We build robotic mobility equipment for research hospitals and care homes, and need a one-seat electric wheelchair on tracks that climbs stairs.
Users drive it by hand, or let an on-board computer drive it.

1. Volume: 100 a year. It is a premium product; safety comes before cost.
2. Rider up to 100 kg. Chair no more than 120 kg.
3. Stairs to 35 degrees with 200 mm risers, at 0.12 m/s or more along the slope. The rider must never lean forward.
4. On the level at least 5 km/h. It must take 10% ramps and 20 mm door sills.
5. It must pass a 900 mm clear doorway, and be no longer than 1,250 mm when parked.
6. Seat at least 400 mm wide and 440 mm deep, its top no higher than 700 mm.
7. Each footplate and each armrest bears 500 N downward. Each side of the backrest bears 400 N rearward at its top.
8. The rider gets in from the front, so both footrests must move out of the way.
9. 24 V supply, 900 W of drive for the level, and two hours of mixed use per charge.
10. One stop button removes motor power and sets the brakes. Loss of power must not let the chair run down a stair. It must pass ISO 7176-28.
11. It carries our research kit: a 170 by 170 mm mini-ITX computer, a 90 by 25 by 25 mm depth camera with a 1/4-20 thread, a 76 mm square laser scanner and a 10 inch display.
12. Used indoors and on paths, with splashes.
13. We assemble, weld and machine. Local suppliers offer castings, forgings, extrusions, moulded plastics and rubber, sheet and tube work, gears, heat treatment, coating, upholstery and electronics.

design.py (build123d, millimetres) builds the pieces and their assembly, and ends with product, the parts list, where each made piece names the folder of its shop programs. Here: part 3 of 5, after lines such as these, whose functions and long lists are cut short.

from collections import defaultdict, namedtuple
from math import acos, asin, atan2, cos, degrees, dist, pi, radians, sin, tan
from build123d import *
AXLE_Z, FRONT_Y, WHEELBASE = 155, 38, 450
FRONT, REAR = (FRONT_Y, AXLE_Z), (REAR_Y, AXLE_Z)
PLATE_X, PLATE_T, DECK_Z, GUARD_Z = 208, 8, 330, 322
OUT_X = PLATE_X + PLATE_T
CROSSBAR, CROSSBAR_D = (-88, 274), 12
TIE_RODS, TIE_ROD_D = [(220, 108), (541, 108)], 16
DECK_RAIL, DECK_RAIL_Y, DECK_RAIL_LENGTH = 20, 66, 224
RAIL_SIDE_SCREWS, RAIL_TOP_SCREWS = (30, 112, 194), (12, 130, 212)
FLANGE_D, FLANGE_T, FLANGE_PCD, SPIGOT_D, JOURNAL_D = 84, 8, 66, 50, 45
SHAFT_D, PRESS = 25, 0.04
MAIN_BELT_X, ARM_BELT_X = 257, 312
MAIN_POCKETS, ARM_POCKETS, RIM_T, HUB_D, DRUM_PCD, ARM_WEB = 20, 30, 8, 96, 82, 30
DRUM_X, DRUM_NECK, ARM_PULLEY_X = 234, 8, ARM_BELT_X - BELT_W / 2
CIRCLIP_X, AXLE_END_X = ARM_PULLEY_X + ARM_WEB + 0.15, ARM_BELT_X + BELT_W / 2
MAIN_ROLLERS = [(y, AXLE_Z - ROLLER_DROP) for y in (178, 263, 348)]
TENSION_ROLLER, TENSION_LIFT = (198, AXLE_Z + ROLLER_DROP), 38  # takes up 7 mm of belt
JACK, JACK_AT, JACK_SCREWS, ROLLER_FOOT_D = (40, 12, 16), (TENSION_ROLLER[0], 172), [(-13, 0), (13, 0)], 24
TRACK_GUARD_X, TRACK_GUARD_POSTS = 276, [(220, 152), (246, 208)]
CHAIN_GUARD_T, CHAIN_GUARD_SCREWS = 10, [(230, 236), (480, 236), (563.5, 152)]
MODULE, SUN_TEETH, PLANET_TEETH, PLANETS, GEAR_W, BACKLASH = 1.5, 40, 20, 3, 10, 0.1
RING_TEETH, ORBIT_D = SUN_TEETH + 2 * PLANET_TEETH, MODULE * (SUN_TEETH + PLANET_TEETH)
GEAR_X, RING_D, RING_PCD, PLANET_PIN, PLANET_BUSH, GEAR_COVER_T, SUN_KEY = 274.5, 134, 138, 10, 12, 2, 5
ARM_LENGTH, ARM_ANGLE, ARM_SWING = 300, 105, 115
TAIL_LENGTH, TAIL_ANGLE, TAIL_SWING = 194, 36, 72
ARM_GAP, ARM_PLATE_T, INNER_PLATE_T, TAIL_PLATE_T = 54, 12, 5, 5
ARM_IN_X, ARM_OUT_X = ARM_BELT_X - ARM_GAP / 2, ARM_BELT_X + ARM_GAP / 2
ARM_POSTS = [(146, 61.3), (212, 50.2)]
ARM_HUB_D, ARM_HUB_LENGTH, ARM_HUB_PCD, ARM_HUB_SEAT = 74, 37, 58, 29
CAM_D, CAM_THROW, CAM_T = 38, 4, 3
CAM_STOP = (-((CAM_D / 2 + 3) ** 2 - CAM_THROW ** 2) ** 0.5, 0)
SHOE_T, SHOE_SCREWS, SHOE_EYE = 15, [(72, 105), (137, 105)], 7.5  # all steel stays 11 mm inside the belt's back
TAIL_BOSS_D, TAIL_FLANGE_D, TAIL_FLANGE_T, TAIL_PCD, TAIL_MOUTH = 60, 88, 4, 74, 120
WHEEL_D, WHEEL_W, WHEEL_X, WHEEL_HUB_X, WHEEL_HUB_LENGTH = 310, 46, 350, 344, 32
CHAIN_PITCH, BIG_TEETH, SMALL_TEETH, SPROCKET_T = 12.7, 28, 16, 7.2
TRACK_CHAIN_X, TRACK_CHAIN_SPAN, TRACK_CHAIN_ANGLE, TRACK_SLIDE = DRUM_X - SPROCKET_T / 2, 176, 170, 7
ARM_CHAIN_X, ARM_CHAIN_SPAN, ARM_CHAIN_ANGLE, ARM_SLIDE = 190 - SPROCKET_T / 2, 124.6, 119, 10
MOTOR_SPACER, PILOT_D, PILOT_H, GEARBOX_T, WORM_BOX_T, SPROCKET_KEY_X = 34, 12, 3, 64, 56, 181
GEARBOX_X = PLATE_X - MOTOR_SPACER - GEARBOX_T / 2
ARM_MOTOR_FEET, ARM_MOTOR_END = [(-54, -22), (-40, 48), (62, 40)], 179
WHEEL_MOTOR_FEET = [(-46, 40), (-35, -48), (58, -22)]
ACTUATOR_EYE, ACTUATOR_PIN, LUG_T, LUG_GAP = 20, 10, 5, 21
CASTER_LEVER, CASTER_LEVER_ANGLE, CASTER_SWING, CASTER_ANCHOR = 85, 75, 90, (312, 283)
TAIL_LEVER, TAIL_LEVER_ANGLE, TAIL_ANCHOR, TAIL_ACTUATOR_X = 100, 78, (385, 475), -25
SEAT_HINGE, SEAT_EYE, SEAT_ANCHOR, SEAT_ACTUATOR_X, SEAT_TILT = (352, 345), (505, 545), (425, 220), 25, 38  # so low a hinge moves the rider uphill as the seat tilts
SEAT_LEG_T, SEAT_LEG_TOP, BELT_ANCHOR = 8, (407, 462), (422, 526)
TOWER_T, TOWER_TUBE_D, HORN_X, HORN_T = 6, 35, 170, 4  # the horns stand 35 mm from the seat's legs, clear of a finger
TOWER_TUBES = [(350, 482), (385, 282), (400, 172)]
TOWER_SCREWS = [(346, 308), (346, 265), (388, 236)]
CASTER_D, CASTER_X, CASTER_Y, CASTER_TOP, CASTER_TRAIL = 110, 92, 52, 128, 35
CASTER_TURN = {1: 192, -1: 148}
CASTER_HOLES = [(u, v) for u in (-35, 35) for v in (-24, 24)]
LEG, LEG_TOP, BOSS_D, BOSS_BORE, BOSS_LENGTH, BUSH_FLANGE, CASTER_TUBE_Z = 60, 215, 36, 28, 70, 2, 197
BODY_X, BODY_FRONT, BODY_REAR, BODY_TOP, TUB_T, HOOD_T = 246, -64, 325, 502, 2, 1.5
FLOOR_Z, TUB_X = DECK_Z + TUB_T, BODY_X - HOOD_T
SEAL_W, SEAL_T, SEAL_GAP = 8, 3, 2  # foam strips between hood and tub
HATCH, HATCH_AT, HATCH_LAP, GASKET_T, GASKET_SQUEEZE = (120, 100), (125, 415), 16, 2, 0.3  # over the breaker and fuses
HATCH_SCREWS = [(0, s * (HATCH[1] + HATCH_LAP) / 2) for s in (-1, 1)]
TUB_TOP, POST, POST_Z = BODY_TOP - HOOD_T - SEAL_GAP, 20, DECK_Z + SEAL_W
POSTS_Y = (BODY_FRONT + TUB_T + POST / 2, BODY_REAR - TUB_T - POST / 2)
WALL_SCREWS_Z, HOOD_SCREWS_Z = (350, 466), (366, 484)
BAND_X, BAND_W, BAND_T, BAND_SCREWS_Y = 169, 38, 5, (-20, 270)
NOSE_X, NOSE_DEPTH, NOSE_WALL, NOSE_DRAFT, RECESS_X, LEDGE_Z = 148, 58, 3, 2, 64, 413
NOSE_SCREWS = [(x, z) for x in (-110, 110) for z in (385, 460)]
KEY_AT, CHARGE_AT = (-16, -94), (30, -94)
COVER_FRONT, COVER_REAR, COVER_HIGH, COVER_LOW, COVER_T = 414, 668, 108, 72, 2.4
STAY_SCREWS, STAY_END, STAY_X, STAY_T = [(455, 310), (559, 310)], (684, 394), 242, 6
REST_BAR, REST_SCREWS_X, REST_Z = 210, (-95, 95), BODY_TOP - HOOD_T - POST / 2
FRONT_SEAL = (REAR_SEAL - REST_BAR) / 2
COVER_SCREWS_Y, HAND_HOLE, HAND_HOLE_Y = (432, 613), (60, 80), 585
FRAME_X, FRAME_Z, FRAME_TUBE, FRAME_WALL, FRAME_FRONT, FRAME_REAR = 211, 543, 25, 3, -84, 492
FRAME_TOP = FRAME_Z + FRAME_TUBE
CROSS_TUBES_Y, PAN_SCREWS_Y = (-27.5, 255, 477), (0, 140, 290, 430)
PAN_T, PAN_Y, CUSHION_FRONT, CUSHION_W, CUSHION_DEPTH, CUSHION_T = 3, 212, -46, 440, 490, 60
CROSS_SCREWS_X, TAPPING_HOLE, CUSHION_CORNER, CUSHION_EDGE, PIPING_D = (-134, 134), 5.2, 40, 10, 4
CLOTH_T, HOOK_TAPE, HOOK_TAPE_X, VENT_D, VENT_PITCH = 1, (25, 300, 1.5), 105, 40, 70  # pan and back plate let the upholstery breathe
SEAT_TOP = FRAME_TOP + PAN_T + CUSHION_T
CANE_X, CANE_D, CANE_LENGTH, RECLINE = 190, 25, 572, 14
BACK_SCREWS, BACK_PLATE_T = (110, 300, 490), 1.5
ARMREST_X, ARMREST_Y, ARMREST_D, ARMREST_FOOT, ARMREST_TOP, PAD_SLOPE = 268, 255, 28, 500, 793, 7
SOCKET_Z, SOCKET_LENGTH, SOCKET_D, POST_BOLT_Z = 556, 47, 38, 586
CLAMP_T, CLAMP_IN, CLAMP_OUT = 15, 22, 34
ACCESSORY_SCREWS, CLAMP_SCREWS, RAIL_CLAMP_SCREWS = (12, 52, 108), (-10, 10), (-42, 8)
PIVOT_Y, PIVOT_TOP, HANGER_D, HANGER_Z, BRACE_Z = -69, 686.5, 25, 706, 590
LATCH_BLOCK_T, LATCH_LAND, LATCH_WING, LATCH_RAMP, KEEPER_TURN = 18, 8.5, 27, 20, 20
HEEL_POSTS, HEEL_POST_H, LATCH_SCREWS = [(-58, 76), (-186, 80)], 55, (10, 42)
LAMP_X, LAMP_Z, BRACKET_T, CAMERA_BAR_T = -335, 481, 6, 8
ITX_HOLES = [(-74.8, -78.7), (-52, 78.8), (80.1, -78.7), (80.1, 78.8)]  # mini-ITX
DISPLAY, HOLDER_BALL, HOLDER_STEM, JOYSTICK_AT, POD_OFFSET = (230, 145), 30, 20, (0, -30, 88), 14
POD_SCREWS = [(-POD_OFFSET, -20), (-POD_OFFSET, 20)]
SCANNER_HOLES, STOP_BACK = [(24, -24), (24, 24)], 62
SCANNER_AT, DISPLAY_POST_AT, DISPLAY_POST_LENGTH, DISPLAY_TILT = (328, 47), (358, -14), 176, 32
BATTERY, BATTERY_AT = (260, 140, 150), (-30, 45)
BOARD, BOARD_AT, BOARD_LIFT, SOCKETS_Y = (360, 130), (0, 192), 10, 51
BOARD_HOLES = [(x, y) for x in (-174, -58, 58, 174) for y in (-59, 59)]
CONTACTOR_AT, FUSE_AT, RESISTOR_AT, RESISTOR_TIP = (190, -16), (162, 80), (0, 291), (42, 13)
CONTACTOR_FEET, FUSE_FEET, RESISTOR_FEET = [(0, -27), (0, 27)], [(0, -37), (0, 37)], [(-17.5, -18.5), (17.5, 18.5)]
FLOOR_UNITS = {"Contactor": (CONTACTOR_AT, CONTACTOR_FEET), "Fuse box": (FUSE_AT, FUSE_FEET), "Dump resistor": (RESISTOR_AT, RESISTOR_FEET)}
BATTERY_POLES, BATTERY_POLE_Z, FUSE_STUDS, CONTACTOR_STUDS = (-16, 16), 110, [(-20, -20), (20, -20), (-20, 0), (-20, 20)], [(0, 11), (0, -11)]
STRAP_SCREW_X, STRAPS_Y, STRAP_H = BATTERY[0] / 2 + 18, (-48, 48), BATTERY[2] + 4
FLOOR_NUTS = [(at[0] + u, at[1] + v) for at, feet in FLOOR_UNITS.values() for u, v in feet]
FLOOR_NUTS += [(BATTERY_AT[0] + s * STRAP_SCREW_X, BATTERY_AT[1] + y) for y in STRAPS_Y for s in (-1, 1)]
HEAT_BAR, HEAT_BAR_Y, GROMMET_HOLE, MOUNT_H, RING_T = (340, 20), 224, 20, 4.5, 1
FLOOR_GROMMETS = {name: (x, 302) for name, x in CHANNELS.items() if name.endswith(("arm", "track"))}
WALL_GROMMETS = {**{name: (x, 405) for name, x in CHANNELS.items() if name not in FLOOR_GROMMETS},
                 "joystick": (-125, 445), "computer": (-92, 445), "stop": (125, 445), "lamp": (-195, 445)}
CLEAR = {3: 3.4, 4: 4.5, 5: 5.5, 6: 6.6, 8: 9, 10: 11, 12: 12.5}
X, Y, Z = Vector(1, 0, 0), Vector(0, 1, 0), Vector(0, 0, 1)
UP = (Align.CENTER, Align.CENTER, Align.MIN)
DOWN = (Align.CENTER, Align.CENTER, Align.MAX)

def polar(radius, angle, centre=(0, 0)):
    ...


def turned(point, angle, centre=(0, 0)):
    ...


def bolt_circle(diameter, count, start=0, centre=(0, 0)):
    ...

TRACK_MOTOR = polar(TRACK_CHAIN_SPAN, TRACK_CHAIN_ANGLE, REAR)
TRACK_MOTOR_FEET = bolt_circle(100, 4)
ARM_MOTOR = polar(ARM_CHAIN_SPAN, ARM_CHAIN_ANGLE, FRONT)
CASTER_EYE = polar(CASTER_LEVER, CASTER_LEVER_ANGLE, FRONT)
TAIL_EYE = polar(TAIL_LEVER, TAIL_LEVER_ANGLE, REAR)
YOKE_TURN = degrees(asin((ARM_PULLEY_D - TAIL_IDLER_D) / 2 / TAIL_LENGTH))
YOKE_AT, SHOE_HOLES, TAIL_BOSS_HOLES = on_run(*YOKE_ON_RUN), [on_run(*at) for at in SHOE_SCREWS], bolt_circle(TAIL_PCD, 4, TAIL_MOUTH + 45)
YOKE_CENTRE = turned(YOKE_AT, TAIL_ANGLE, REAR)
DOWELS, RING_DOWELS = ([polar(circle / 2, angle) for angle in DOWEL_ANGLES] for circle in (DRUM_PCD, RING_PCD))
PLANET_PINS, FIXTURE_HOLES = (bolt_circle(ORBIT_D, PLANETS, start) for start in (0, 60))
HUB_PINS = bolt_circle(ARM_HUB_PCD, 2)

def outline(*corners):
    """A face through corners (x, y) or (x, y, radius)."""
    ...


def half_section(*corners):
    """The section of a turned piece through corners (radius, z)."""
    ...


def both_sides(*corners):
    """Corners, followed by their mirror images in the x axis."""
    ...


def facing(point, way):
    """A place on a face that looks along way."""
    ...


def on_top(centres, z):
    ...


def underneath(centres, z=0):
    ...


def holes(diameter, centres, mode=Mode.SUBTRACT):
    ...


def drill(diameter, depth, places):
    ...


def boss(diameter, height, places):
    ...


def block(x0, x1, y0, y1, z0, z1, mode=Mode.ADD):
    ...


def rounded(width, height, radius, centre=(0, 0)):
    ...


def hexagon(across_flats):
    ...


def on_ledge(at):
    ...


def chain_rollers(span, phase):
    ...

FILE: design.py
def make_contactor():
    with BuildPart() as part:
        with BuildSketch():
            SlotOverall(68, 24, rotation=90)
            holes(CLEAR[5], CONTACTOR_FEET)
        extrude(amount=4)
        Cylinder(20, 50, align=UP)
        boss(5, 10, on_top(CONTACTOR_STUDS, 50))
    return part.part


def make_fuse_box():
    """Studs for the feed, the breaker, the key's fuse and the charger's fuse; the breaker's lever isolates the battery."""
    with BuildPart() as part:
        with BuildSketch():
            RectangleRounded(30, 88, 6)
            holes(CLEAR[5], FUSE_FEET)
        extrude(amount=4)
        extrude(rounded(60, 62, 4), 24)
        boss(5, 10, on_top(FUSE_STUDS, 24))
        block(14, 26, -2, 24, 24, 36)
    return part.part


def make_dump_resistor():
    with BuildPart() as part:
        with BuildSketch():
            Rectangle(66, 48)
            holes(CLEAR[5], RESISTOR_FEET)
        extrude(amount=4)
        Box(66, 26, 25, align=UP)
        boss(4, 2 * RESISTOR_TIP[0], [facing((-RESISTOR_TIP[0], 0, RESISTOR_TIP[1]), X)])
    return part.part


def make_thumb_screw():
    """DIN 464 M5 x 10; z = 0 is the face that bears on the work."""
    with BuildPart() as part:
        revolve(half_section((0, -10), (2, -10), (2.5, -9.5), (2.5, 0), (5, 0), (5, 7.5), (10, 7.5, 0.5), (10, 11.5, 0.5), (0, 11.5)), Axis.Z)
    return part.part


def make_grommet(bore, wall=TUB_T):
    """Slit, so that it goes round a finished lead; z = 0 is one face of the wall."""
    r = GROMMET_HOLE / 2
    with BuildPart() as part:
        revolve(half_section((bore / 2, -2), (r + 2, -2), (r + 2, 0), (r, 0), (r, wall), (r + 1, wall), (r - 0.5, wall + 2), (bore / 2, wall + 2)), Axis.Z)
    return part.part


def make_tie_mount():
    """The cable lies along x."""
    with BuildPart() as part:
        extrude(rounded(19, 19, 2), 1.5)
        block(-5, 5, -3, 3, 0, MOUNT_H)
        block(-2.5, 2.5, -3, 3, 1.5, 3.2, Mode.SUBTRACT)
    return part.part


def make_key_switch():
    with BuildPart() as part:
        revolve(half_section((0, -22), (9.5, -22), (9.5, 0), (12, 0), (11, 4), (0, 4)), Axis.Z)
        extrude(Plane.YZ * outline((-4, 3), (4, 3), (4, 10), (11, 14, 3), (11, 30, 8), (-11, 30, 8), (-11, 14, 3), (-4, 10)), 1.2, both=True)
        drill(5, 4, [facing((2, 0, 24), X)])
    return part.part


def make_charge_socket():
    with BuildPart() as part:
        revolve(half_section((0, -22), (12, -22), (12, 0), (19, 0), (19, 9, 3), (0, 9)), Axis.Z)
    return part.part


def make_panel_nut(size):
    with BuildPart() as part:
        extrude(hexagon(size + 4), 3)
        Hole(size / 2)
    return part.part


def make_power_button():
    with BuildPart() as part:
        revolve(half_section((0, -16), (6, -16), (6, 0), (7.5, 0), (7, 1.5), (4.5, 1.5), (4.5, 3), (0, 3)), Axis.Z)
    return part.part


def make_computer():
    """Jetson TX2 on its mini-ITX carrier, with heat sink, fan and a row of sockets."""
    with BuildPart() as part:
        with BuildSketch():
            Rectangle(170, 170)
            holes(CLEAR[3], ITX_HOLES)
        extrude(amount=1.6)
        block(-20, 67, -50, 0, 1.6, 36)
        boss(44, 10, [Pos(24, -25, 36)])
        block(-87, -66, -72, 72, 1.6, 22)
    return part.part


def make_joystick_pod():
    """y rearward; it stands on a foot that lies POD_OFFSET outboard of its middle."""
    rows = [(42, 46, 12, 58), (32, 64, 4, 70), (0, 76, 4, 82), (-40, 80, 8, 94), (-80, 80, 42, 116), (-120, 76, 80, 134), (-150, 62, 106, 140), (-164, 36, 120, 136)]
    with BuildPart() as part:
        loft([Plane.XZ.offset(-y) * rounded(width, top - low, 0.32 * min(width, top - low), (0, (top + low) / 2)) for y, width, low, top in rows])
        extrude(rounded(24, 56, 6, (-POD_OFFSET, 0)), 20)
        with Locations(JOYSTICK_AT):
            Sphere(14.1, mode=Mode.SUBTRACT)
        socket = facing((0, -102, 61), (0, -1, -1))
        with Locations(socket):
            Cylinder(13, 12, align=DOWN)
        drill(19, 7, [socket])
        drill(5, 12, underneath(POD_SCREWS))
    return part.part


def make_joystick():
    with BuildPart() as part:
        Sphere(14)
        revolve(half_section((0, 0), (10, 8), (5, 26), (7, 34), (11, 74, 6), (0, 74)), Axis.Z)
    return part.part


def make_lamp():
    """z = 0 is its back."""
    with BuildPart() as part:
        revolve(half_section((0, 0), (22, 0), (27, 30, 40), (27, 58), (0, 58)), Axis.Z)
        drill(5, 12, underneath([(-15, 0), (15, 0)]))
    return part.part


def make_lamp_bezel():
    with BuildPart() as part:
        revolve(half_section((0, 0), (27 - PRESS, 0), (27 - PRESS, -6), (29, -6), (29, 16, 3), (24, 16), (22, 10), (8, 3), (0, 8)), Axis.Z)
    return part.part


def make_camera():
    """RealSense D435, 90 x 25 x 25, looking along -y; z = 0 at its 1/4-20 thread."""
    with BuildPart() as part:
        with BuildSketch(Plane.XZ):
            with Locations((0, 12.5)):
                RectangleRounded(90, 25, 11)
        extrude(amount=12.5, both=True)
        extrude(Plane.XZ.offset(11.5) * rounded(84, 19, 8, (0, 12.5)), 1, mode=Mode.SUBTRACT)
        drill(6.35, 8, underneath([(0, 0)]))
    return part.part


def make_camera_glass():
    with BuildPart() as part:
        extrude(rounded(84, 19, 8), 1)
        drill(9, 0.4, on_top([(-31, 0), (-12, 0), (19, 0), (33, 0)], 1))
    return part.part


def make_scanner():
    with BuildPart() as part:
        extrude(rounded(76, 76, 5), 58)
        drill(5, 12, underneath(SCANNER_HOLES))
        drill(8, 4, [facing((x, -38, z), -Y) for x, z in ((-3, 43), (15, 37))])
    return part.part


def make_scanner_hood():
    with BuildPart() as part:
        extrude(rounded(76, 76, 5), 12)
        revolve(half_section((0, 12), (37, 12), (34, 56, 8), (0, 56)), Axis.Z)
    return part.part


def make_display():
    """z = 0 is its back."""
    with BuildPart() as part:
        extrude(rounded(*DISPLAY, 8), 11)
        fillet(part.edges().group_by(Axis.Z)[0], 3)
        extrude(Pos(0, 0, 10.5) * rounded(DISPLAY[0] - 18, DISPLAY[1] - 20, 1), 1, mode=Mode.SUBTRACT)
    return part.part


def make_tablet_holder():
    """Sprung jaws on a ball head, in the display's frame."""
    half = DISPLAY[1] / 2
    with BuildPart() as part:
        jaw = [(half + 7, -12, 5), (half + 7, 14, 3), (half - 5, 14), (half - 5, 11), (half, 11), (half, 0)]
        extrude(Plane.YZ * outline(*jaw, *((-c[0], *c[1:]) for c in reversed(jaw))), 24, both=True)
        revolve(half_section((0, 0), (38, 0), (36, -14), (22, -16), (20, -24), (0, -24)), Axis.Z)
        with Locations((0, 0, -HOLDER_BALL)):
            Sphere(12)
        stem = Pos(0, 0, -HOLDER_BALL) * Rot(DISPLAY_TILT, 0, 0) * Pos(0, 0, -HOLDER_STEM)
        boss(18, HOLDER_STEM, [stem])
        boss(8, 24, [knob := facing((0, 0, -HOLDER_BALL), -X)])
        boss(20, 8, [knob * Pos(0, 0, 20)])
        drill(6, 13, [stem * Rot(180, 0, 0)])
    return part.part


def make_stop_box():
    with BuildPart() as part:
        extrude(rounded(64, 64, 6), 44)
        drill(5, 12, underneath([(-20, 0), (20, 0)]))
        drill(22.2, 16, [Pos(0, 0, 44)])
    return part.part


def make_stop_button():
    with BuildPart() as part:
        revolve(half_section((0, -12), (11, -12), (11, 10), (20, 10), (20, 20, 6), (0, 22)), Axis.Z)
    return part.part


# ---------------------------------------------------------------- where each copy goes, and in which order

places, bodies = defaultdict(list), defaultdict(list, frame=[])
order, joins, joints, couples, loops, drives, stops, springs = [], [], [], [], [], [], [], []
SIDES = {-1: "right", 1: "left"}
SCREW_KINDS = {"Cap screw": "ISO4762", "Button screw": "ISO7380", "Countersunk screw": "ISO10642", "Set screw": "ISO4026", "Tapping screw": "TAPPING"}


def beside(s, x, centre=(0, 0), turn=0):
    """A place at x from the middle on side s, with its z pointing outward."""
    return Plane(origin=(s * x, *centre), x_dir=(0, *polar(1, turn)), z_dir=(s, 0, 0)).location


def inward(s, x, centre=(0, 0), turn=0):
    return beside(-s, -x, centre, turn)


def plate_at(s, x, thickness, centre=(0, 0), turn=0):
    """A flat piece that is drawn as seen from the left, with its inner face at x on side s."""
    return beside(1, x if s > 0 else -x - thickness, centre, turn)


def heading(start, end):
    return degrees(atan2(end[1] - start[1], end[0] - start[0]))


def way_of(place):
    return place.z_axis.direction


def copy(piece, place, body):
    places[piece].append(place)
    bodies[body].append(name := f"{piece}-{len(places[piece])}")
    return name


def step(steps, names, way=None, travel=60, **more):
    steps.append({"put": names, **({"from": way, "travel": travel} if way else {}), **more})


def put(steps, piece, place, body, way=None, travel=60, to=None, by="weld", **more):
    step(steps, [name := copy(piece, place, body)], way, travel, **more)
    joins.extend([name, other, by] for other in ([to] if isinstance(to, str) else to or []))
    return name


def fasten(steps, piece, spots, body, travel=None):
    """Screws or nuts that all come from their own +z. A screw without a locknut goes in with medium threadlocker."""
    names = [copy(piece, spot, body) for spot in spots]
    step(steps, names, way_of(spots[0]), travel or float(piece.rpartition("x")[2]) + 4)
    return names


def group(name):
    order.append({"group": name, "steps": (steps := [])})
    return steps


def hinge(name, on, at, axis=X, moves=None, **more):
    joints.append({"name": name, "type": "hinge", "on": on, "moves": moves or name, "at": at, "axis": axis, **more})


def ball_bearing(steps, kind, place, way, housing, turning, still):
    outer = copy(f"{kind} outer ring", place, turning)
    step(steps, [outer, copy(f"{kind} inner ring", place, still)], way, 40)
    joins.append([outer, housing, "press"])


def lug_places(x, centre, turn):
    return [beside(1, x - LUG_GAP / 2 - LUG_T, centre, turn), beside(1, x + LUG_GAP / 2, centre, turn)]


def fit_pin(steps, s, x, centre, body, way=Z):
    """A clevis pin from side s through the lugs at x, and its clip."""
    head = beside(s, s * x + LUG_GAP / 2 + LUG_T, centre, -90)
    pin = put(steps, "Clevis pin", head, body, path=[X * s * 38, way * 80])
    put(steps, "Pin clip", head * Pos(0, 0, -LUG_GAP - 2 * LUG_T - 1.32), body, Z, 15, to=pin, by="snap")


def fit_actuator(name, x, anchor, eye, moves, motor_side, pivot, swing, piece="Actuator"):
    """It swings its eye about pivot; its end switches are set to the stroke that this takes."""
    along, arc = Vector(0, *polar(1, heading(anchor, eye))), [polar(dist(pivot, eye), heading(pivot, eye) + swing * k / 20, pivot) for k in range(21)]
    leans = [(heading(anchor, point) - heading(anchor, eye) + 180) % 360 - 180 for point in arc]
    strokes = [dist(anchor, point) - dist(anchor, eye) for point in arc]
    steps = group(f"{name} actuator")
    case = put(steps, piece, Plane(origin=(x, *anchor), x_dir=X * motor_side, z_dir=along).location, f"{name} actuator")
    rod = put(steps, "Actuator rod", Plane(origin=(x, *eye), x_dir=X, z_dir=along).location, f"{name} rod", along, 200)
    hinge(f"{name} actuator", "frame", (x, *anchor), range=[round(min(leans) - 1), round(max(leans) + 1)])
    joints.append({"name": f"{name} stroke", "type": "slide", "on": f"{name} actuator", "moves": f"{name} rod", "at": (x, *eye), "axis": along,
                   "range": [round(min(strokes) - 1), round(max(strokes) + 1)]})
    loops.append({"between": [f"{name} rod", moves], "at": (x, *eye), "axis": X})
    return [case, rod]


def pinion_turn(span, angle):
    """The angle at which a pinion's teeth meet the rollers of its chain."""
    return angle + max(chain_rollers(span, chain_phase(angle)))[1]


def chain_phase(angle):
    return 180 - angle % (360 / BIG_TEETH)


def weld_tower():
    steps, inner = group("tower"), PLATE_X - TOWER_T
    first = put(steps, "Tower plate", plate_at(-1, inner, TOWER_T), "frame")
    tubes = [put(steps, "Tower tube", beside(1, -inner, centre), "frame", X, to=first) for centre in TOWER_TUBES[1:]]
    horn = put(steps, "Tower horn", plate_at(-1, HORN_X, HORN_T), "frame", X, 400, to=tubes)
    top = put(steps, "Horn tube", beside(1, -HORN_X, TOWER_TUBES[0]), "frame", X, to=horn)
    lugs = (("Tail anchor", TAIL_ACTUATOR_X, TAIL_ANCHOR), ("Caster anchor", 0, CASTER_ANCHOR), ("Seat anchor", SEAT_ACTUATOR_X, SEAT_ANCHOR))
    for tube, centre, (piece, x, eye) in zip([top, *tubes], TOWER_TUBES, lugs):
        for place in lug_places(x, centre, heading(centre, eye)):
            put(steps, piece, place, "frame", X, 260, to=tube)
    put(steps, "Tower horn", plate_at(1, HORN_X, HORN_T), "frame", X, to=[top, *tubes])
    put(steps, "Tower plate", plate_at(1, inner, TOWER_T), "frame", X, to=tubes)


def build_caster_frame():
    steps, body = group("caster frame"), "caster lift"
    hinge(body, "frame", (0, *FRONT), range=[0, CASTER_SWING])
    tube = put(steps, "Caster tube", beside(1, -CASTER_X - LEG / 2, (FRONT_Y, CASTER_TUBE_Z)), body)
    for s, place in zip(SIDES, lug_places(0, FRONT, 0)):
        put(steps, "Caster lever", place, body, X * s, 130, to=tube)
    legs, bosses = {}, {}
    for s in SIDES:
        legs[s] = leg = put(steps, "Caster leg", Pos(s * CASTER_X, FRONT_Y, CASTER_TOP + 6), body, X * s, 80, to=tube)
        bosses[s] = put(steps, "Caster boss", beside(s, CASTER_X - BOSS_LENGTH / 2, FRONT), body, X * s, 80, to=leg)
        put(steps, "Caster foot", Pos(s * CASTER_X, CASTER_Y, CASTER_TOP), body, -Z, to=leg)
    for s, side in SIDES.items():
        put(steps, "Caster bush", beside(s, CASTER_X + BOSS_LENGTH / 2, FRONT), body, X * s, 25, to=bosses[s], by="press")
        put(steps, "Leg plug", Pos(s * CASTER_X, FRONT_Y, LEG_TOP), body, Z, 20, to=legs[s], by="press")
        put(steps, "Caster tube plug", beside(s, CASTER_X + LEG / 2, (FRONT_Y, CASTER_TUBE_Z)), body, X * s, 20, to=tube, by="press")
        top = Pos(s * CASTER_X, CASTER_Y, CASTER_TOP)
        fork = top * Rot(0, 0, CASTER_TURN[s])
        wheel = fork * Pos(CASTER_TRAIL, 0, CASTER_D / 2 - CASTER_TOP) * Rot(90, 0, 0)
        step(steps, [copy("Caster plate", top, body), copy("Caster fork", fork, f"{side} swivel"), copy("Caster wheel", wheel, f"{side} caster"),
                     copy("Caster tyre", wheel, f"{side} caster")], -Z)
        for hole, place in zip(CASTER_HOLES, underneath(CASTER_HOLES, -3)):
            put(steps, "Button screw M6x10", top * place, body, path=[-Z * 11, Y * 3 * hole[1]])
        hinge(f"{side} swivel", body, top.position, Z)
        hinge(f"{side} caster", f"{side} swivel", wheel.position, way_of(wheel))


def build_idler(s, name, piece, centre, arm):
    steps = group(name)
    hinge(name, arm, (s * ARM_BELT_X, *centre))
    wheel = put(steps, piece, beside(s, ARM_BELT_X, centre), name)
    ball_bearing(steps, "Idler bearing", inward(s, ARM_BELT_X - 3, centre), -X * s, wheel, name, arm)
    put(steps, "Bearing spacer", beside(s, ARM_BELT_X - 3, centre), arm, X * s, 40)
    ball_bearing(steps, "Idler bearing", beside(s, ARM_BELT_X + 3, centre), X * s, wheel, name, arm)
    return wheel


def fit_idler(steps, s, name, centre, angle, arm, plates, thicknesses, bolt):
    """Slides an idler between an arm's plates and bolts it through its two tension cams."""
    along, out = Vector(0, *polar(1, angle)), X * s
    inner, outer = ARM_IN_X - thicknesses[0] - CAM_T, ARM_OUT_X + thicknesses[1] + CAM_T
    for place, way in ((beside(s, ARM_BELT_X + 13, centre), out), (inward(s, ARM_BELT_X - 13, centre), -out)):
        put(next(g["steps"] for g in order if g.get("group") == name), "Idler sleeve", place, arm, way, 30)
    step(steps, [f"@{name}"], along, 150)
    stop = turned(CAM_STOP, angle, centre)
    put(steps, "Cam pin", beside(s, inner, stop), arm, -out, 12, to=plates[0], by="press")
    put(steps, "Cam pin", inward(s, outer, stop), arm, out, 12, to=plates[1], by="press")
    put(steps, "Tension cam", plate_at(s, outer - CAM_T, CAM_T, centre, angle), arm, out, 20)
    fasten(steps, bolt, [beside(s, outer, centre)], arm, 100)
    put(steps, "Tension cam", plate_at(s, inner, CAM_T, centre, angle), arm, -out, 24)
    fasten(steps, "Locknut M12", [inward(s, inner, centre)], arm, 22)


def fit_belt(steps, kind, place, body):
    """A belt is cured on its ply beforehand, and worked over its pulleys while they are slack."""
    cured = []
    cord = put(cured, f"{kind} ply", place, body)
    band = put(cured, f"{kind} belt", place, body, to=cord, by="overmould", in_place="poured")
    order.insert(0, {"group": band.lower(), "steps": cured})
    step(steps, [f"@{band.lower()}"], in_place="wound")
    return band


def fit_dowels(steps, face, host, body, centres=DOWELS):
    """Two pins that carry the torque across a bolted face."""
    pins = fasten(steps, "Drive pin", [face * place for place in on_top(centres, -6)], body, 15)
    joins.extend([pin, host, "press"] for pin in pins)


def fit_keys(steps, place, body):
    for turn in (0, 180):
        seat = place * Rot(0, 0, turn) * Pos(SHAFT_D / 2 - 4, 0, 0)
        put(steps, "Key 8x7", seat, body, seat.x_axis.direction, 20)


def build_drum(s, name, centre):
    """A main pulley with its bearings and its ring gear."""
    steps, out, face = group(name), X * s, beside(s, GEAR_X, centre)
    hinge(name, "frame", (s * MAIN_BELT_X, *centre))
    pulley = put(steps, "Main pulley", beside(s, DRUM_X, centre), name)
    ball_bearing(steps, "Drum bearing", beside(s, DRUM_X, centre), -out, pulley, name, "frame")
    ball_bearing(steps, "Drum bearing", inward(s, GEAR_X, centre), out, pulley, name, "frame")
    fit_dowels(steps, face, pulley, name, RING_DOWELS)
    annulus = put(steps, "Ring gear", face, name, out)
    fasten(steps, "Countersunk screw M4x20", [face * place for place in on_top(bolt_circle(RING_PCD, 5), GEAR_W)], name)
    return steps, pulley, annulus

def fit_carrier(s, name, centre, drum, annulus):
    """Keys the sun to the axle, then slides on the arm pulley with its planets, packed with grease."""
    out, hub, reach = X * s, beside(s, ARM_PULLEY_X, centre), GEAR_COVER_T + GEAR_W
    for turn in (0, 180):
        seat = beside(s, GEAR_X + 0.25, centre, turn) * Pos(JOURNAL_D / 2 - 0.5, 0)
        put(order, "Key 5x5", seat, "frame", path=[seat.x_axis.direction * 5, out * 80])
    put(order, "Sun gear", beside(s, GEAR_X, centre), "frame", out, 120)
    steps, ratio = group(name), RING_TEETH / (RING_TEETH + SUN_TEETH)
    hinge(name, "frame", (s * ARM_BELT_X, *centre))
    pulley = put(steps, "Arm pulley", hub, name)
    ball_bearing(steps, "Drum bearing", hub, -out, pulley, name, "frame")
    ball_bearing(steps, "Drum bearing", inward(s, ARM_PULLEY_X + ARM_WEB, centre), out, pulley, name, "frame")
    for place in on_top(PLANET_PINS, -reach):
        put(steps, "Planet pin", hub * place, name, -out, 30, to=pulley, by="press")
    put(steps, "Gear cover", hub * Pos(0, 0, -GEAR_COVER_T), name, -out, 30)
    for k, place in enumerate(on_top(PLANET_PINS, -reach - 0.25), 1):
        seat = hub * place * Rot(0, 0, 180 / PLANET_TEETH)
        hinge(body := f"{name} planet {k}", name, seat.position)
        planet = put(steps, "Planet gear", seat, body, -out, 30)
        put(steps, "Planet bush", seat, body, -out, 30, to=planet, by="press")
        couples.append({"follows": body, "drive": drum, "ratio": ratio * SUN_TEETH / PLANET_TEETH, "between": [planet, annulus], "planet": True})
    couples.append({"follows": name, "drive": drum, "ratio": ratio, "between": [planet, annulus], "planet": True})
    step(order, [f"@{name}"], out, 150)
    put(order, "Circlip", beside(s, CIRCLIP_X + 0.05, centre), "frame", out, 80)
    return pulley


def fit_spacers(steps, s, motor, centre, feet):
    for foot in feet:
        put(steps, "Motor spacer", inward(s, PLATE_X, turned(foot, 0, centre)), "frame", X * s, 20, to=motor, by="press")


def fit_pinion(steps, place, body):
    pinion = put(steps, "Pinion", place, body, way_of(place), 30)
    fasten(steps, "Set screw M6x10", [place * facing((-22.5, 0, 13.5), -X)], body)
    return pinion


def build_side(s):
    """One side plate with its axles, shafts, gearmotors and the arm's chain."""
    side, out = SIDES[s], X * s
    arm, track, wheel = f"{side} arm", f"{side} track", f"{side} wheel"
    thrust = PLATE_X - FLANGE_T - 2
    hinge(arm, "frame", (s * ARM_BELT_X, *FRONT), range=[90 - ARM_ANGLE, ARM_SWING])
    hinge(wheel, "frame", (s * WHEEL_X, *REAR))
    hinge(f"{arm} pinion", "frame", (s * ARM_CHAIN_X, *ARM_MOTOR))
    hinge(f"{track} pinion", "frame", (s * TRACK_CHAIN_X, *TRACK_MOTOR))

    steps = group(f"{side} swing shaft")
    put(steps, "Swing shaft", beside(s, 0, FRONT, ARM_ANGLE), arm)
    fit_keys(steps, beside(s, SPROCKET_KEY_X, FRONT, ARM_ANGLE), arm)
    flange = put(steps, "Sprocket hub", hub := inward(s, thrust, FRONT, ARM_ANGLE), arm, -out, 210)
    fasten(steps, "Set screw M6x10", [hub * facing((0, 22.5, 25), Y)], arm)
    fit_dowels(steps, hub * Pos(0, 0, 8), flange, arm)
    arm_sprocket = put(steps, "Sprocket", hub * Pos(0, 0, 8), arm, -out, 210)
    fasten(steps, "Button screw M6x14", [hub * place for place in on_top(bolt_circle(DRUM_PCD, 5), 8 + SPROCKET_T)], arm)
    put(steps, "Shaft sleeve", beside(s, CASTER_X + BOSS_LENGTH / 2 + BUSH_FLANGE + 0.3, FRONT), arm, -out, 180)

    steps, turn = group(f"{arm} drive"), pinion_turn(ARM_CHAIN_SPAN, ARM_CHAIN_ANGLE - ARM_ANGLE) + ARM_ANGLE
    arm_motor = [put(steps, f"{side.title()} arm gearmotor", beside(1, s * GEARBOX_X, ARM_MOTOR), "frame"),
                 put(steps, "Arm gearmotor shaft", beside(s, PLATE_X - MOTOR_SPACER, ARM_MOTOR, turn), f"{arm} pinion", out)]
    arm_pinion = fit_pinion(steps, beside(s, ARM_CHAIN_X, ARM_MOTOR, turn), f"{arm} pinion")
    fit_spacers(steps, s, arm_motor[0], ARM_MOTOR, ARM_MOTOR_FEET)

    steps = group(f"{wheel} drive")
    step(steps, wheel_motor := [copy("Wheel gearmotor", beside(1, s * GEARBOX_X, REAR), "frame"), copy("Wheel gearmotor hub", beside(s, GEARBOX_X, REAR), wheel)])
    fit_spacers(steps, s, wheel_motor[0], REAR, WHEEL_MOTOR_FEET)

    steps = group(f"{side} side")
    put(steps, f"{side.title()} side plate", plate_at(s, PLATE_X, PLATE_T), "frame")
    put(steps, "Deck rail", Pos(s * (PLATE_X - DECK_RAIL / 2), DECK_RAIL_Y, DECK_Z - DECK_RAIL / 2), "frame", -out)
    fasten(steps, "Button screw M6x20", [beside(s, OUT_X, (DECK_RAIL_Y + y, DECK_Z - DECK_RAIL / 2)) for y in RAIL_SIDE_SCREWS], "frame")
    for centre in (FRONT, REAR):
        axle = put(steps, "Axle", beside(s, PLATE_X - FLANGE_T, centre), "frame", -out, 150)
        fasten(steps, "Button screw M8x16", [beside(s, OUT_X, at) for at in bolt_circle(FLANGE_PCD, 4, 45, centre)], "frame")
        put(steps, "Needle bearing", beside(s, PLATE_X - FLANGE_T, centre), "frame", -out, 30, to=axle, by="press")
        put(steps, "Needle bearing", inward(s, AXLE_END_X, centre), "frame", out, 30, to=axle, by="press")
        put(steps, "Thrust washer", beside(s, thrust, centre), "frame", -out, 20)
    step(steps, [f"@{side} swing shaft"], -out, 200)
    put(steps, "Wheel shaft", beside(s, 0, REAR), wheel, -out, 200)
    put(steps, "Key 6x6", beside(s, GEARBOX_X + 8, polar(6.5, 0, REAR)), wheel, Y, 20)
    step(steps, [f"@{arm} drive"], -out, 200)
    fasten(steps, "Button screw M8x60", [beside(s, OUT_X, turned(foot, 0, ARM_MOTOR)) for foot in ARM_MOTOR_FEET], "frame")
    step(steps, [f"@{wheel} drive"], -out, 100)
    fasten(steps, "Countersunk screw M8x60", [beside(s, OUT_X, turned(foot, 0, REAR)) for foot in WHEEL_MOTOR_FEET], "frame")
    arm_chain = put(steps, "Arm chain", beside(1, s * ARM_CHAIN_X, FRONT, ARM_CHAIN_ANGLE), "frame", in_place="threaded")

    turn = pinion_turn(TRACK_CHAIN_SPAN, TRACK_CHAIN_ANGLE)
    step(steps, track_motor := [copy("Track gearmotor", beside(s, PLATE_X, TRACK_MOTOR, TRACK_CHAIN_ANGLE), "frame"),
                                copy("Track gearmotor shaft", beside(s, PLATE_X, TRACK_MOTOR, turn), f"{track} pinion")], -out, 60)
    fasten(steps, "Button screw M8x20", [beside(s, OUT_X, turned(foot, TRACK_CHAIN_ANGLE, TRACK_MOTOR)) for foot in TRACK_MOTOR_FEET], "frame")
    put(steps, "Chain guard", plate_at(s, OUT_X, CHAIN_GUARD_T), "frame", out, 140)
    fasten(steps, "Button screw M4x16", [beside(s, OUT_X + CHAIN_GUARD_T, at) for at in CHAIN_GUARD_SCREWS], "frame")
    put(steps, "Jack block", jack := beside(s, OUT_X, JACK_AT), "frame", out)
    fasten(steps, "Button screw M5x25", [jack * place for place in on_top(JACK_SCREWS, JACK[2])], "frame")
    track_pinion = fit_pinion(steps, beside(s, TRACK_CHAIN_X, TRACK_MOTOR, turn), f"{track} pinion")

    couples.append({"follows": f"{arm} pinion", "drive": arm, "between": [arm_pinion, arm_sprocket], "belt": arm_chain})
    drives.append({"joint": wheel, "by": wheel_motor, "rated": 35, "peak": 90, "speed": 570, "brake": True})
    drives.append({"joint": track, "by": track_motor, "rated": 125, "peak": 250, "speed": 102, "brake": True})
    drives.append({"joint": arm, "by": arm_motor, "rated": 150, "peak": 300, "speed": 14, "brake": True})
    return track_pinion


def fit_track(s, pinion):
    """The main belt is laid round both drums on the bench, and goes onto the axles with them; its rollers follow."""
    side, out = SIDES[s], X * s
    track, front = f"{side} track", f"{side} front drum"
    _, front_main, front_ring = build_drum(s, front, FRONT)
    steps, rear_main, rear_ring = build_drum(s, track, REAR)
    fit_dowels(steps, inward(s, DRUM_X, REAR), rear_main, track)
    sprocket = put(steps, "Sprocket", inward(s, DRUM_X, REAR), track, -out)
    fasten(steps, "Button screw M6x16", [inward(s, DRUM_X - SPROCKET_T, at) for at in bolt_circle(DRUM_PCD, 5, 0, REAR)], track)
    steps = group(f"{side} drums")
    step(steps, [f"@{front}"])
    step(steps, [f"@{track}"], Y)
    band = fit_belt(steps, "Main", beside(1, s * MAIN_BELT_X, FRONT), "frame")
    step(order, [f"@{side} drums"], out, 180)
    chain = put(order, "Track chain", beside(1, s * TRACK_CHAIN_X, REAR, TRACK_CHAIN_ANGLE), "frame", in_place="threaded")
    wheels = {front: front_main}
    for k, centre in enumerate([TENSION_ROLLER, *MAIN_ROLLERS[::2], MAIN_ROLLERS[1]], 1):
        hinge(name := f"{side} roller {k}", "frame", (s * MAIN_BELT_X, *centre))
        pin = put(steps := group(name), "Roller pin", beside(s, OUT_X, centre), "frame")
        wheels[name] = put(steps, "Roller", beside(s, MAIN_BELT_X, centre), name, out, 70)
        put(steps, "Roller clip", beside(s, MAIN_BELT_X + 27.02, centre, -90), "frame", Z, 20, to=pin, by="snap")
        middle = Y * (MAIN_ROLLERS[1][0] + 4 - centre[0])
        way_in = [Y * 18, Z * -7] if centre == TENSION_ROLLER else [Z * 10, out * 6, middle] if centre == MAIN_ROLLERS[0] else [middle, Z * 10]
        step(order, [f"@{name}"], path=[*way_in, out * 140])
        fasten(order, "Washer M10", [inward(s, PLATE_X, centre)], "frame", 10)
        fasten(order, "Cap screw M10x25", [inward(s, PLATE_X - 2, centre)], "frame")
    fasten(order, "Set screw M8x60", [facing((s * (OUT_X + JACK[2] / 2), JACK_AT[0], TENSION_ROLLER[1] - ROLLER_FOOT_D / 2 - 60), -Z)], "frame")
    fasten(order, "Set screw M5x16", [beside(s, PLATE_X + 16, at) for at in TRACK_GUARD_POSTS], "frame", 130)
    fasten(order, "Guard post", [beside(s, OUT_X, at) for at in TRACK_GUARD_POSTS], "frame", 130)
    put(order, "Track guard", plate_at(s, TRACK_GUARD_X, 2), "frame", out, 80)
    fasten(order, "Button screw M5x10", [beside(s, TRACK_GUARD_X + 2, at) for at in TRACK_GUARD_POSTS], "frame")
    couples.append({"follows": f"{track} pinion", "drive": track, "between": [pinion, sprocket], "belt": chain})
    couples.extend({"follows": name, "drive": track, "between": [wheel, rear_main], "belt": band} for name, wheel in wheels.items())
    return {"front": fit_carrier(s, f"{side} arm pulley", FRONT, front, front_ring), "rear": fit_carrier(s, f"{side} tail pulley", REAR, track, rear_ring)}


def fit_front_arm(s, pulley):
    side, out = SIDES[s], X * s
    arm, tip = f"{side} arm", polar(ARM_LENGTH, ARM_ANGLE, FRONT)
    wheels = {f"{side} tip idler": build_idler(s, f"{side} tip idler", "Tip idler", tip, arm)}
    steps, posts = group(arm), [turned(post, ARM_ANGLE, FRONT) for post in both_sides(*ARM_POSTS)]
    outer = put(steps, "Outer arm plate", hub := beside(s, ARM_OUT_X, FRONT, ARM_ANGLE), arm)
    for place in on_top(HUB_PINS, 0):
        put(steps, "Hub pin", hub * place, arm, out, 25, to=outer, by="press")
    boss_name = put(steps, "Arm hub", hub, arm, out)
    fasten(steps, "Countersunk screw M6x25", [hub * place for place in underneath(bolt_circle(ARM_HUB_PCD, 6, 30))], arm)
    fasten(steps, "Arm spacer", [inward(s, ARM_OUT_X, at) for at in posts], arm, 30)
    fasten(steps, "Button screw M8x25", [beside(s, ARM_OUT_X + ARM_PLATE_T, at) for at in posts], arm)
    for k, centre in enumerate(posts[:2], 1):
        hinge(name := f"{arm} roller {k}", arm, (s * ARM_BELT_X, *centre))
        wheels[name] = put(steps, "Roller", beside(s, ARM_BELT_X, centre), name, -out, 70)
    inner = put(steps, "Inner arm plate", beside(s, ARM_IN_X - INNER_PLATE_T, FRONT, ARM_ANGLE), arm, -out)
    fasten(steps, "Button screw M8x20", [inward(s, ARM_IN_X - INNER_PLATE_T, at) for at in posts], arm)
    fit_idler(steps, s, f"{side} tip idler", tip, ARM_ANGLE, arm, (inner, outer), (INNER_PLATE_T, ARM_PLATE_T), "Arm idler bolt")

    put(order, "Thrust washer", beside(s, AXLE_END_X, FRONT), "frame", out)
    fit_keys(order, hub * Pos(0, 0, 13.5), arm)
    step(order, [f"@{arm}"], out, 120)
    put(order, "End washer", hub * Pos(0, 0, ARM_HUB_SEAT), arm, out, 20)
    fasten(order, "Button screw M8x20", [hub * Pos(0, 0, ARM_HUB_SEAT + 3)], arm)
    put(order, "Hub reflector", hub * Pos(0, 0, ARM_HUB_LENGTH), arm, out, 20, to=boss_name, by="glue")
    # An endless belt is worked over its pulleys with the idler's bolt drawn, here and at the tail
    band = fit_belt(order, "Arm", beside(1, s * ARM_BELT_X, FRONT, ARM_ANGLE), arm)
    couples.extend({"follows": name, "drive": f"{side} arm pulley", "between": [wheel, pulley], "belt": band} for name, wheel in wheels.items())


def fit_tail(pulleys):
    """Yoke, levers and all four plates are one weldment; two bosses screwed on from outside make its pivot."""
    tip, end = polar(TAIL_LENGTH, TAIL_ANGLE, REAR), ARM_OUT_X + TAIL_PLATE_T
    hinge("tail", "frame", (0, *REAR), -X, range=[0, TAIL_SWING])
    steps, plates, screws = group("tail yoke"), {}, [turned(at, TAIL_ANGLE, REAR) for at in SHOE_HOLES]
    tube = put(steps, "Yoke tube", beside(1, -end, YOKE_CENTRE, TAIL_ANGLE + YOKE_TURN), "tail")
    for s, place in zip(SIDES, lug_places(TAIL_ACTUATOR_X, REAR, TAIL_ANGLE)):
        put(steps, "Tail lever", place, "tail", X * s, 400, to=tube)
        plates[s] = [put(steps, piece, plate_at(s, x, TAIL_PLATE_T, REAR, TAIL_ANGLE), "tail", X * s, 80, to=tube)
                     for piece, x in (("Inner tail plate", ARM_IN_X - TAIL_PLATE_T), ("Outer tail plate", ARM_OUT_X))]
    for s in SIDES:
        put(steps, "Yoke plug", beside(s, end, YOKE_CENTRE, TAIL_ANGLE + YOKE_TURN), "tail", X * s, 20, to=tube, by="press")
        for x, heads in ((ARM_IN_X, [inward(s, ARM_IN_X - TAIL_PLATE_T, at) for at in screws]), (ARM_OUT_X - SHOE_T, [beside(s, end, at) for at in screws])):
            put(steps, "Tail shoe", plate_at(s, x, SHOE_T, REAR, TAIL_ANGLE), "tail", Vector(0, *polar(1, TAIL_ANGLE + YOKE_TURN - 90)), 40)
            fasten(steps, "Button screw M5x20", heads, "tail")
    step(order, ["@tail yoke"], Vector(0, *polar(-1, TAIL_ANGLE + TAIL_MOUTH)), 250)
    for s, side in SIDES.items():
        out, steps, seat = X * s, group(f"{side} tail boss"), inward(s, end, REAR, TAIL_ANGLE + TAIL_MOUTH)
        eye = put(steps, "Tail boss", seat, "tail")
        put(steps, "Tail bush", seat * Pos(0, 0, 9), "tail", -out, 30, to=eye, by="press")
        put(order, "Thrust washer", beside(s, AXLE_END_X, REAR), "frame", out)
        step(order, [f"@{side} tail boss"], out, 80)
        fasten(order, "Button screw M6x10", [beside(s, end + TAIL_FLANGE_T, turned(at, TAIL_ANGLE, REAR)) for at in TAIL_BOSS_HOLES], "tail")
        wheel = build_idler(s, f"{side} tail idler", "Tail idler", tip, "tail")
        fit_idler(order, s, f"{side} tail idler", tip, TAIL_ANGLE, "tail", plates[s], (TAIL_PLATE_T, TAIL_PLATE_T), "Tail idler bolt")
        band = fit_belt(order, "Tail", beside(1, s * ARM_BELT_X, REAR, TAIL_ANGLE), "tail")
        couples.append({"follows": f"{side} tail idler", "drive": f"{side} tail pulley", "between": [wheel, pulleys[s]["rear"]], "belt": band})


def fit_wheel(s):
    body, out, seat = f"{SIDES[s]} wheel", X * s, WHEEL_HUB_X + WHEEL_HUB_LENGTH
    put(order, "Key 6x6", beside(s, WHEEL_HUB_X + 15.5, polar(6.5, 0, REAR)), body, path=[Y * 5, out * 40])
    step(order, [rim := copy("Wheel", beside(s, WHEEL_X, REAR), body), copy("Tyre", beside(s, WHEEL_X, REAR), body)], out)
    put(order, "End washer", beside(s, seat, REAR), body, out, 30)
    fasten(order, "Button screw M8x20", [beside(s, seat + 3, REAR)], body)
    put(order, "Hub cap", beside(s, WHEEL_X + WHEEL_W - 4, REAR), body, out, 20, to=rim, by="press")


def build_chassis():
    weld_tower()
    build_caster_frame()
    pinions = {s: build_side(s) for s in SIDES}
    step(order, ["@right side"])
    step(order, ["@tower"], X, 220)
    fasten(order, "Button screw M8x16", [beside(-1, OUT_X, at) for at in TOWER_SCREWS], "frame")
    rods = [*(("Tie rod", at, "Button screw M8x20") for at in TIE_RODS), ("Crossbar", CROSSBAR, "Button screw M6x20")]
    for piece, at, screw in rods:
        put(order, piece, beside(1, -PLATE_X, at), "frame", X)
        fasten(order, screw, [beside(-1, OUT_X, at)], "frame")
    step(order, ["@caster frame"], X, 150)
    step(order, ["@left side"], X, 240)
    fasten(order, "Button screw M8x16", [beside(1, OUT_X, at) for at in TOWER_SCREWS], "frame")
    for _, at, screw in rods:
        fasten(order, screw, [beside(1, OUT_X, at)], "frame")
    pulleys = {s: fit_track(s, pinions[s]) for s in SIDES}
    fit_tail(pulleys)
    for s in SIDES:
        fit_wheel(s)
    lift = fit_actuator("caster", 0, CASTER_ANCHOR, CASTER_EYE, "caster lift", -1, FRONT, CASTER_SWING, "Caster actuator")
    drives.append({"joint": "caster lift", "by": lift, "rated": 175, "peak": 220, "speed": 6, "brake": True})
    step(order, ["@caster actuator"], Vector(0, *polar(1, heading(CASTER_ANCHOR, CASTER_EYE) - 90)), 150)
    lift = fit_actuator("tail", TAIL_ACTUATOR_X, TAIL_ANCHOR, TAIL_EYE, "tail", -1, REAR, -TAIL_SWING)
    drives.append({"joint": "tail", "by": lift, "rated": 250, "peak": 310, "speed": 5, "brake": True})
    step(order, ["@tail actuator"], Vector(0, *polar(1, 30)), 150)
    for x, centre, body in ((0, CASTER_ANCHOR, "frame"), (0, CASTER_EYE, "caster lift"), (TAIL_ACTUATOR_X, TAIL_ANCHOR, "frame"), (TAIL_ACTUATOR_X, TAIL_EYE, "tail")):
        fit_pin(order, 1, x, centre, body, 2 * (Y - Z) if body == "caster lift" else Z)
    return pulleys


def build_body():
    steps = group("nose")
    put(steps, "Nose cover", Location(), "frame")
    for piece, at in (("Key switch", KEY_AT), ("Charge socket", CHARGE_AT)):
        put(steps, piece, on_ledge(at), "frame", way_of(on_ledge(at)), 40)
        put(steps, f"{piece} nut", on_ledge(at) * Pos(0, 0, -NOSE_WALL - 3), "frame", path=[way_of(on_ledge(at)) * -25, (0, 60, 0)])

    steps = group("tub")
    tub = put(steps, "Tub", Location(), "frame")
    joins.extend([nut, tub, "press"] for nut in fasten(steps, "Clinch nut M5", underneath(FLOOR_NUTS, DECK_Z), "frame", 10))
    corners = [turned(hole, 0, BOARD_AT) for hole in BOARD_HOLES]
    fasten(steps, "Standoff", on_top(corners, FLOOR_Z), "frame", 20)
    fasten(steps, "Button screw M3x6", underneath(corners, DECK_Z), "frame")
    put(steps, "Rest bar", Pos(0, POSTS_Y[0], REST_Z), "frame", Z)
    fasten(steps, "Button screw M5x16", [facing((x, BODY_FRONT, REST_Z), -Y) for x in REST_SCREWS_X], "frame")
    step(steps, ["@nose"], -Y)
    fasten(steps, "Tapping screw 6.3x19", [facing((x, BODY_FRONT + TUB_T, z), Y) for x, z in NOSE_SCREWS], "frame")
    put(steps, "Lamp bracket", Plane.XZ.offset(-BODY_REAR - BRACKET_T).location, "frame", Y)
    for s in SIDES:
        x = s * (TUB_X - POST / 2)
        fasten(steps, "Corner post", [Pos(x, y, POST_Z) for y in POSTS_Y], "frame", 200)
        fasten(steps, "Button screw M5x12", [facing((x, BODY_FRONT, z), -Y) for z in WALL_SCREWS_Z], "frame")
        fasten(steps, "Button screw M5x20", [facing((x, BODY_REAR + BRACKET_T * (s < 0), z), Y) for z in WALL_SCREWS_Z], "frame")
    lamp = Plane(origin=(LAMP_X, BODY_REAR, LAMP_Z), x_dir=X, z_dir=-Y).location
    step(steps, halves := [copy("Lamp", lamp, "frame"), copy("Lamp bezel", lamp * Pos(0, 0, 58), "frame")], -Y)
    joins.append([*halves, "press"])
    fasten(steps, "Button screw M5x16", [lamp * place for place in underneath([(-15, 0), (15, 0)], -BRACKET_T)], "frame")

    step(order, ["@tub"], Z, 240)
    fasten(order, "Button screw M6x16", [Pos(s * (PLATE_X - DECK_RAIL / 2), DECK_RAIL_Y + y, FLOOR_Z) for s in SIDES for y in RAIL_TOP_SCREWS], "frame")
    bar = put(order, "Heat bar", Pos(0, HEAT_BAR_Y, FLOOR_Z), "frame", Z, 200, to=tub, by="glue")
    put(order, "Thermal pad", Pos(0, HEAT_BAR_Y, FLOOR_Z + BOARD_LIFT - 2), "frame", Z, 200, to=bar, by="glue")
    put(order, "Controller board", Pos(*BOARD_AT, FLOOR_Z + BOARD_LIFT), "frame", Z, 200)
    fasten(order, "Button screw M3x6", on_top(corners, FLOOR_Z + BOARD_LIFT + 1.6), "frame")
    battery = put(order, "Battery", Pos(*BATTERY_AT, FLOOR_Z), "frame", Z, 200)
    for y, turn in zip(STRAPS_Y, (180, 0)):
        strap = Pos(BATTERY_AT[0], BATTERY_AT[1] + y, FLOOR_Z) * Rot(0, 0, turn)
        put(order, "Battery pad", strap * Pos(0, 0, BATTERY[2]), "frame", Z, to=battery, by="glue")
        put(order, "Battery strap", strap, "frame", Z, 200)
        fasten(order, "Button screw M5x10", [strap * Pos(s * STRAP_SCREW_X, 0, 2) for s in SIDES], "frame")
    for piece, (at, feet) in FLOOR_UNITS.items():
        put(order, piece, Pos(*at, FLOOR_Z), "frame", Z, 200)
        fasten(order, "Button screw M5x10", [Pos(*at, FLOOR_Z) * place for place in on_top(feet, 4)], "frame")

    lift = fit_actuator("seat", SEAT_ACTUATOR_X, SEAT_ANCHOR, SEAT_EYE, "seat", 1, SEAT_HINGE, -SEAT_TILT)
    drives.append({"joint": "seat tilt", "by": lift, "rated": 400, "peak": 500, "speed": 3.5, "brake": True})
    step(order, ["@seat actuator"], Vector(0, *polar(1, heading(SEAT_ANCHOR, SEAT_EYE))), 330)
    fit_pin(order, -1, SEAT_ACTUATOR_X, SEAT_ANCHOR, "frame", Y - Z)
    for name, at in FLOOR_GROMMETS.items():
        grommets[name] = put(order, "Motor grommet", facing((*at, FLOOR_Z), -Z), "frame", Z, 20)
    for name, (x, z) in WALL_GROMMETS.items():
        thick = name.endswith(("wheel", "computer"))
        grommets[name] = put(order, "Motor grommet" if thick else "Cable grommet", facing((x, BODY_REAR - TUB_T, z), Y), "frame", -Y, 20)
    put(order, "Rear cover", Pos(0, 0, GUARD_Z), "frame", Y, 300)
    fasten(order, "Button screw M4x10", [Pos(s * (PLATE_X + PLATE_T / 2), y, GUARD_Z + COVER_T) for s in SIDES for y in COVER_SCREWS_Y], "frame")

    for s in SIDES:
        fasten(order, "Stay spacer", [beside(s, OUT_X, at) for at in STAY_SCREWS], "frame", 20)
        put(order, "Rear stay", plate_at(s, STAY_X, STAY_T), "frame", X * s, 25)
        fasten(order, "Button screw M6x40", [beside(s, STAY_X + STAY_T, at) for at in STAY_SCREWS], "frame")
    put(order, "Lifting bar", beside(1, -STAY_X, STAY_END), "frame", Y)
    for s in SIDES:
        fasten(order, "Button screw M8x20", [beside(s, STAY_X + STAY_T, STAY_END)], "frame")

    steps = group("hood")
    hood, lining, hatch = put(steps, "Hood", Location(), "frame"), BODY_TOP - HOOD_T - SEAL_T, beside(1, BODY_X, HATCH_AT)
    joins.extend([nut, hood, "press"] for nut in fasten(steps, "Clinch nut M5", [hatch * place for place in underneath(HATCH_SCREWS, -HOOD_T)], "frame", 10))
    put(steps, "Hatch gasket", hatch, "frame", X, to=hood, by="glue")
    put(steps, "Hatch", lid := hatch * Pos(0, 0, GASKET_T - GASKET_SQUEEZE), "frame", X)
    fasten(steps, "Thumb screw", [lid * place for place in on_top(HATCH_SCREWS, TUB_T)], "frame", 15)
    put(steps, "Rear seal", Pos(0, BODY_REAR - SEAL_W / 2, lining), "frame", -Z, to=hood, by="glue")
    for s in SIDES:
        put(steps, "Front seal", Pos(s * (REST_BAR + FRONT_SEAL) / 2, BODY_FRONT + SEAL_W / 2, lining), "frame", -Z, to=hood, by="glue")
        put(steps, "Side seal", inward(s, TUB_X, ((BODY_FRONT + BODY_REAR) / 2, DECK_Z + SEAL_W / 2)), "frame", -X * s, to=hood, by="glue")
        put(steps, "Hood band", Pos(s * BAND_X, 0, 0), "frame", Z, 200)
        fasten(steps, "Button screw M4x6", underneath([(s * BAND_X, y) for y in BAND_SCREWS_Y], BODY_TOP - HOOD_T), "frame")
    step(order, ["@hood"], Z, 200)


def upholster():
    """Both pull off their plates for washing."""
    steps = group("cushion")
    base = put(steps, "Cushion base", CUSHION * Pos(0, 0, -CLOTH_T), "seat")
    put(steps, "Cushion", CUSHION, "seat", Z)
    cover = put(steps, "Cushion cover", CUSHION, "seat", Z, 80, to=base, by="sew")
    put(steps, "Piping", CUSHION, "seat", Z, to=cover, by="sew")
    steps, place = group("back pad"), BACK_FACE * Pos(0, 0, HOOK_TAPE[2] + CLOTH_T)
    lining = put(steps, "Back lining", place * Pos(0, 0, -CLOTH_T), "seat")
    put(steps, "Back pad", place, "seat", way_of(place))
    put(steps, "Back cover", place, "seat", way_of(place), 100, to=lining, by="sew")
    return base, lining


def build_seat():
    cushion, lining = upholster()
    steps, middle = group("seat"), FRAME_Z + FRAME_TUBE / 2
    hinge("seat tilt", "frame", (0, *SEAT_HINGE), -X, moves="seat", range=[0, SEAT_TILT])
    along = {s: Plane(origin=(s * FRAME_X, FRAME_FRONT, middle), x_dir=X, z_dir=Y).location for s in SIDES}
    rails = {-1: put(steps, "Seat rail", along[-1], "seat")}
    tubes = [put(steps, piece, beside(1, FRAME_TUBE / 2 - FRAME_X, (y, middle)), "seat", X, to=rails[-1])
             for piece, y in zip(["Seat cross tube"] * 2 + ["Tilt beam"], CROSS_TUBES_Y)]
    rails[1] = put(steps, "Seat rail", along[1], "seat", X, to=tubes)
    for place in lug_places(SEAT_ACTUATOR_X, SEAT_EYE, 0):
        put(steps, "Tilt lug", place, "seat", Y, to=tubes[-1])
    foot = Pos(0, CROSS_TUBES_Y[0] - FRAME_TUBE / 2 - 10, BODY_TOP + 5)
    post = put(steps, "Rest post", foot, "seat", -Y, to=tubes[0])
    lugs, canes, pivots, face = {}, {}, {}, BACK_FACE
    for s in SIDES:
        lugs[s] = put(steps, "Seat leg", plate_at(s, PLATE_X + 1, SEAT_LEG_T), "seat", -Z, to=rails[s])
        plate = put(steps, "Socket plate", Pos(s * ARMREST_X, ARMREST_Y, SOCKET_Z - 3) * Rot(0, 0, 90 - 90 * s), "seat", X * s, to=rails[s])
        put(steps, "Armrest socket", Pos(s * ARMREST_X, ARMREST_Y, SOCKET_Z), "seat", Z, to=plate)
        pivots[s] = put(steps, "Pivot tube", Pos(s * FRAME_X, PIVOT_Y, FRAME_TOP) * Rot(0, 0, -s * KEEPER_TURN), "seat", Z, to=rails[s])
        canes[s] = put(steps, "Back cane", BACK * Pos(s * CANE_X, 0, 0), "seat", Z, to=tubes[-1])
        for v in BACK_SCREWS:
            put(steps, "Cane bush", face * Pos(s * CANE_X, v), "seat", -way_of(face), 20, to=canes[s])
    pan = put(steps, "Seat pan", Pos(0, PAN_Y, FRAME_TOP), "seat", Z, 150)
    fasten(steps, "Countersunk screw M3x8", on_top([(s * FRAME_X, y) for s in SIDES for y in PAN_SCREWS_Y], FRAME_TOP + PAN_T), "seat")
    put(steps, "Post plug", Pos(0, foot.position.Y, FRAME_TOP - 3), "seat", Z, 20, to=post, by="press")
    put(steps, "Buffer", foot, "seat", -Z, 20, to=post, by="press")
    for s in SIDES:
        put(steps, "Hinge bush", beside(s, PLATE_X + 1, SEAT_HINGE), "seat", -X * s, 20, to=lugs[s], by="press")
        put(steps, "Pivot bush", Pos(s * FRAME_X, PIVOT_Y, PIVOT_TOP), "seat", Z, to=pivots[s], by="glue")
        put(steps, "Latch block", Pos(s * FRAME_X, FRAME_FRONT, FRAME_Z + FRAME_WALL), "seat", -Y)
        fasten(steps, "Button screw M5x12", underneath([(s * FRAME_X, FRAME_FRONT + y) for y in LATCH_SCREWS], FRAME_Z), "seat")
        put(steps, "Rail plug", along[s] * Pos(0, 0, FRAME_REAR - FRAME_FRONT), "seat", Y, 20, to=rails[s], by="press")
        put(steps, "Cane sleeve", BACK * Pos(s * CANE_X, 0, CANE_LENGTH), "seat", way_of(BACK), 90, to=canes[s], by="glue")
    plate = put(steps, "Back plate", face * Pos(0, 0, -BACK_PLATE_T), "seat", -way_of(face))
    fasten(steps, "Button screw M5x10", [face * place for place in underneath([(s * CANE_X, v) for s in SIDES for v in BACK_SCREWS], -BACK_PLATE_T)], "seat")
    fasten(steps, "Tapping screw 6.3x19", [facing((x, CROSS_TUBES_Y[0] - FRAME_TUBE / 2, middle), -Y) for x in CROSS_SCREWS_X], "seat")
    tapes = [put(steps, "Hook tape", CUSHION * Pos(s * HOOK_TAPE_X, 0, -CLOTH_T - HOOK_TAPE[2]), "seat", Z, 150, to=pan, by="glue") for s in SIDES]
    step(steps, ["@cushion"], Z, 150)
    joins.extend([cushion, tape, "sew"] for tape in tapes)
    outside = PLATE_X + 1 + SEAT_LEG_T
    for s in SIDES:
        put(steps, "Belt spacer", beside(s, outside, BELT_ANCHOR), "seat", X * s)
    webbing = copy("Lap belt", Pos(0, *BELT_ANCHOR), "seat")
    fittings = [copy("Belt buckle", Pos(0, BELT_ANCHOR[0], SEAT_TOP + 2), "seat"), *(copy("Belt anchor", plate_at(s, outside + 8, 3, BELT_ANCHOR), "seat") for s in SIDES)]
    step(steps, [webbing, *fittings], Z, 150)
    for s in SIDES:
        fasten(steps, "Button screw M8x20", [beside(s, outside + 11, BELT_ANCHOR)], "seat")
    tapes = [put(steps, "Hook tape", face * Pos(s * HOOK_TAPE_X, BACK_SCREWS[1]), "seat", way_of(face), to=plate, by="glue") for s in SIDES]
    step(steps, ["@back pad"], way_of(face))
    joins.extend([lining, tape, "sew"] for tape in tapes)

    step(order, ["@seat"], Vector(0, *polar(1, 68)), 250)
    for s in SIDES:
        head = beside(s, outside, SEAT_HINGE, 180)
        pin = put(order, "Hinge pin", head, "frame", X * s, 30)
        put(order, "Hinge clip", head * Pos(0, 0, -TOWER_T - SEAT_LEG_T - 2.42), "frame", Y, 20, to=pin, by="snap")
    fit_pin(order, 1, SEAT_ACTUATOR_X, SEAT_EYE, "seat", Y)
    stops.append({"joint": "seat tilt", "at": 0, "between": ["Buffer-1", "Hood-1"]})


def clamp_screws(s, z, thickness, screws=CLAMP_SCREWS):
    return [beside(s, ARMREST_X + CLAMP_OUT + thickness, (ARMREST_Y + y, z)) for y in screws]
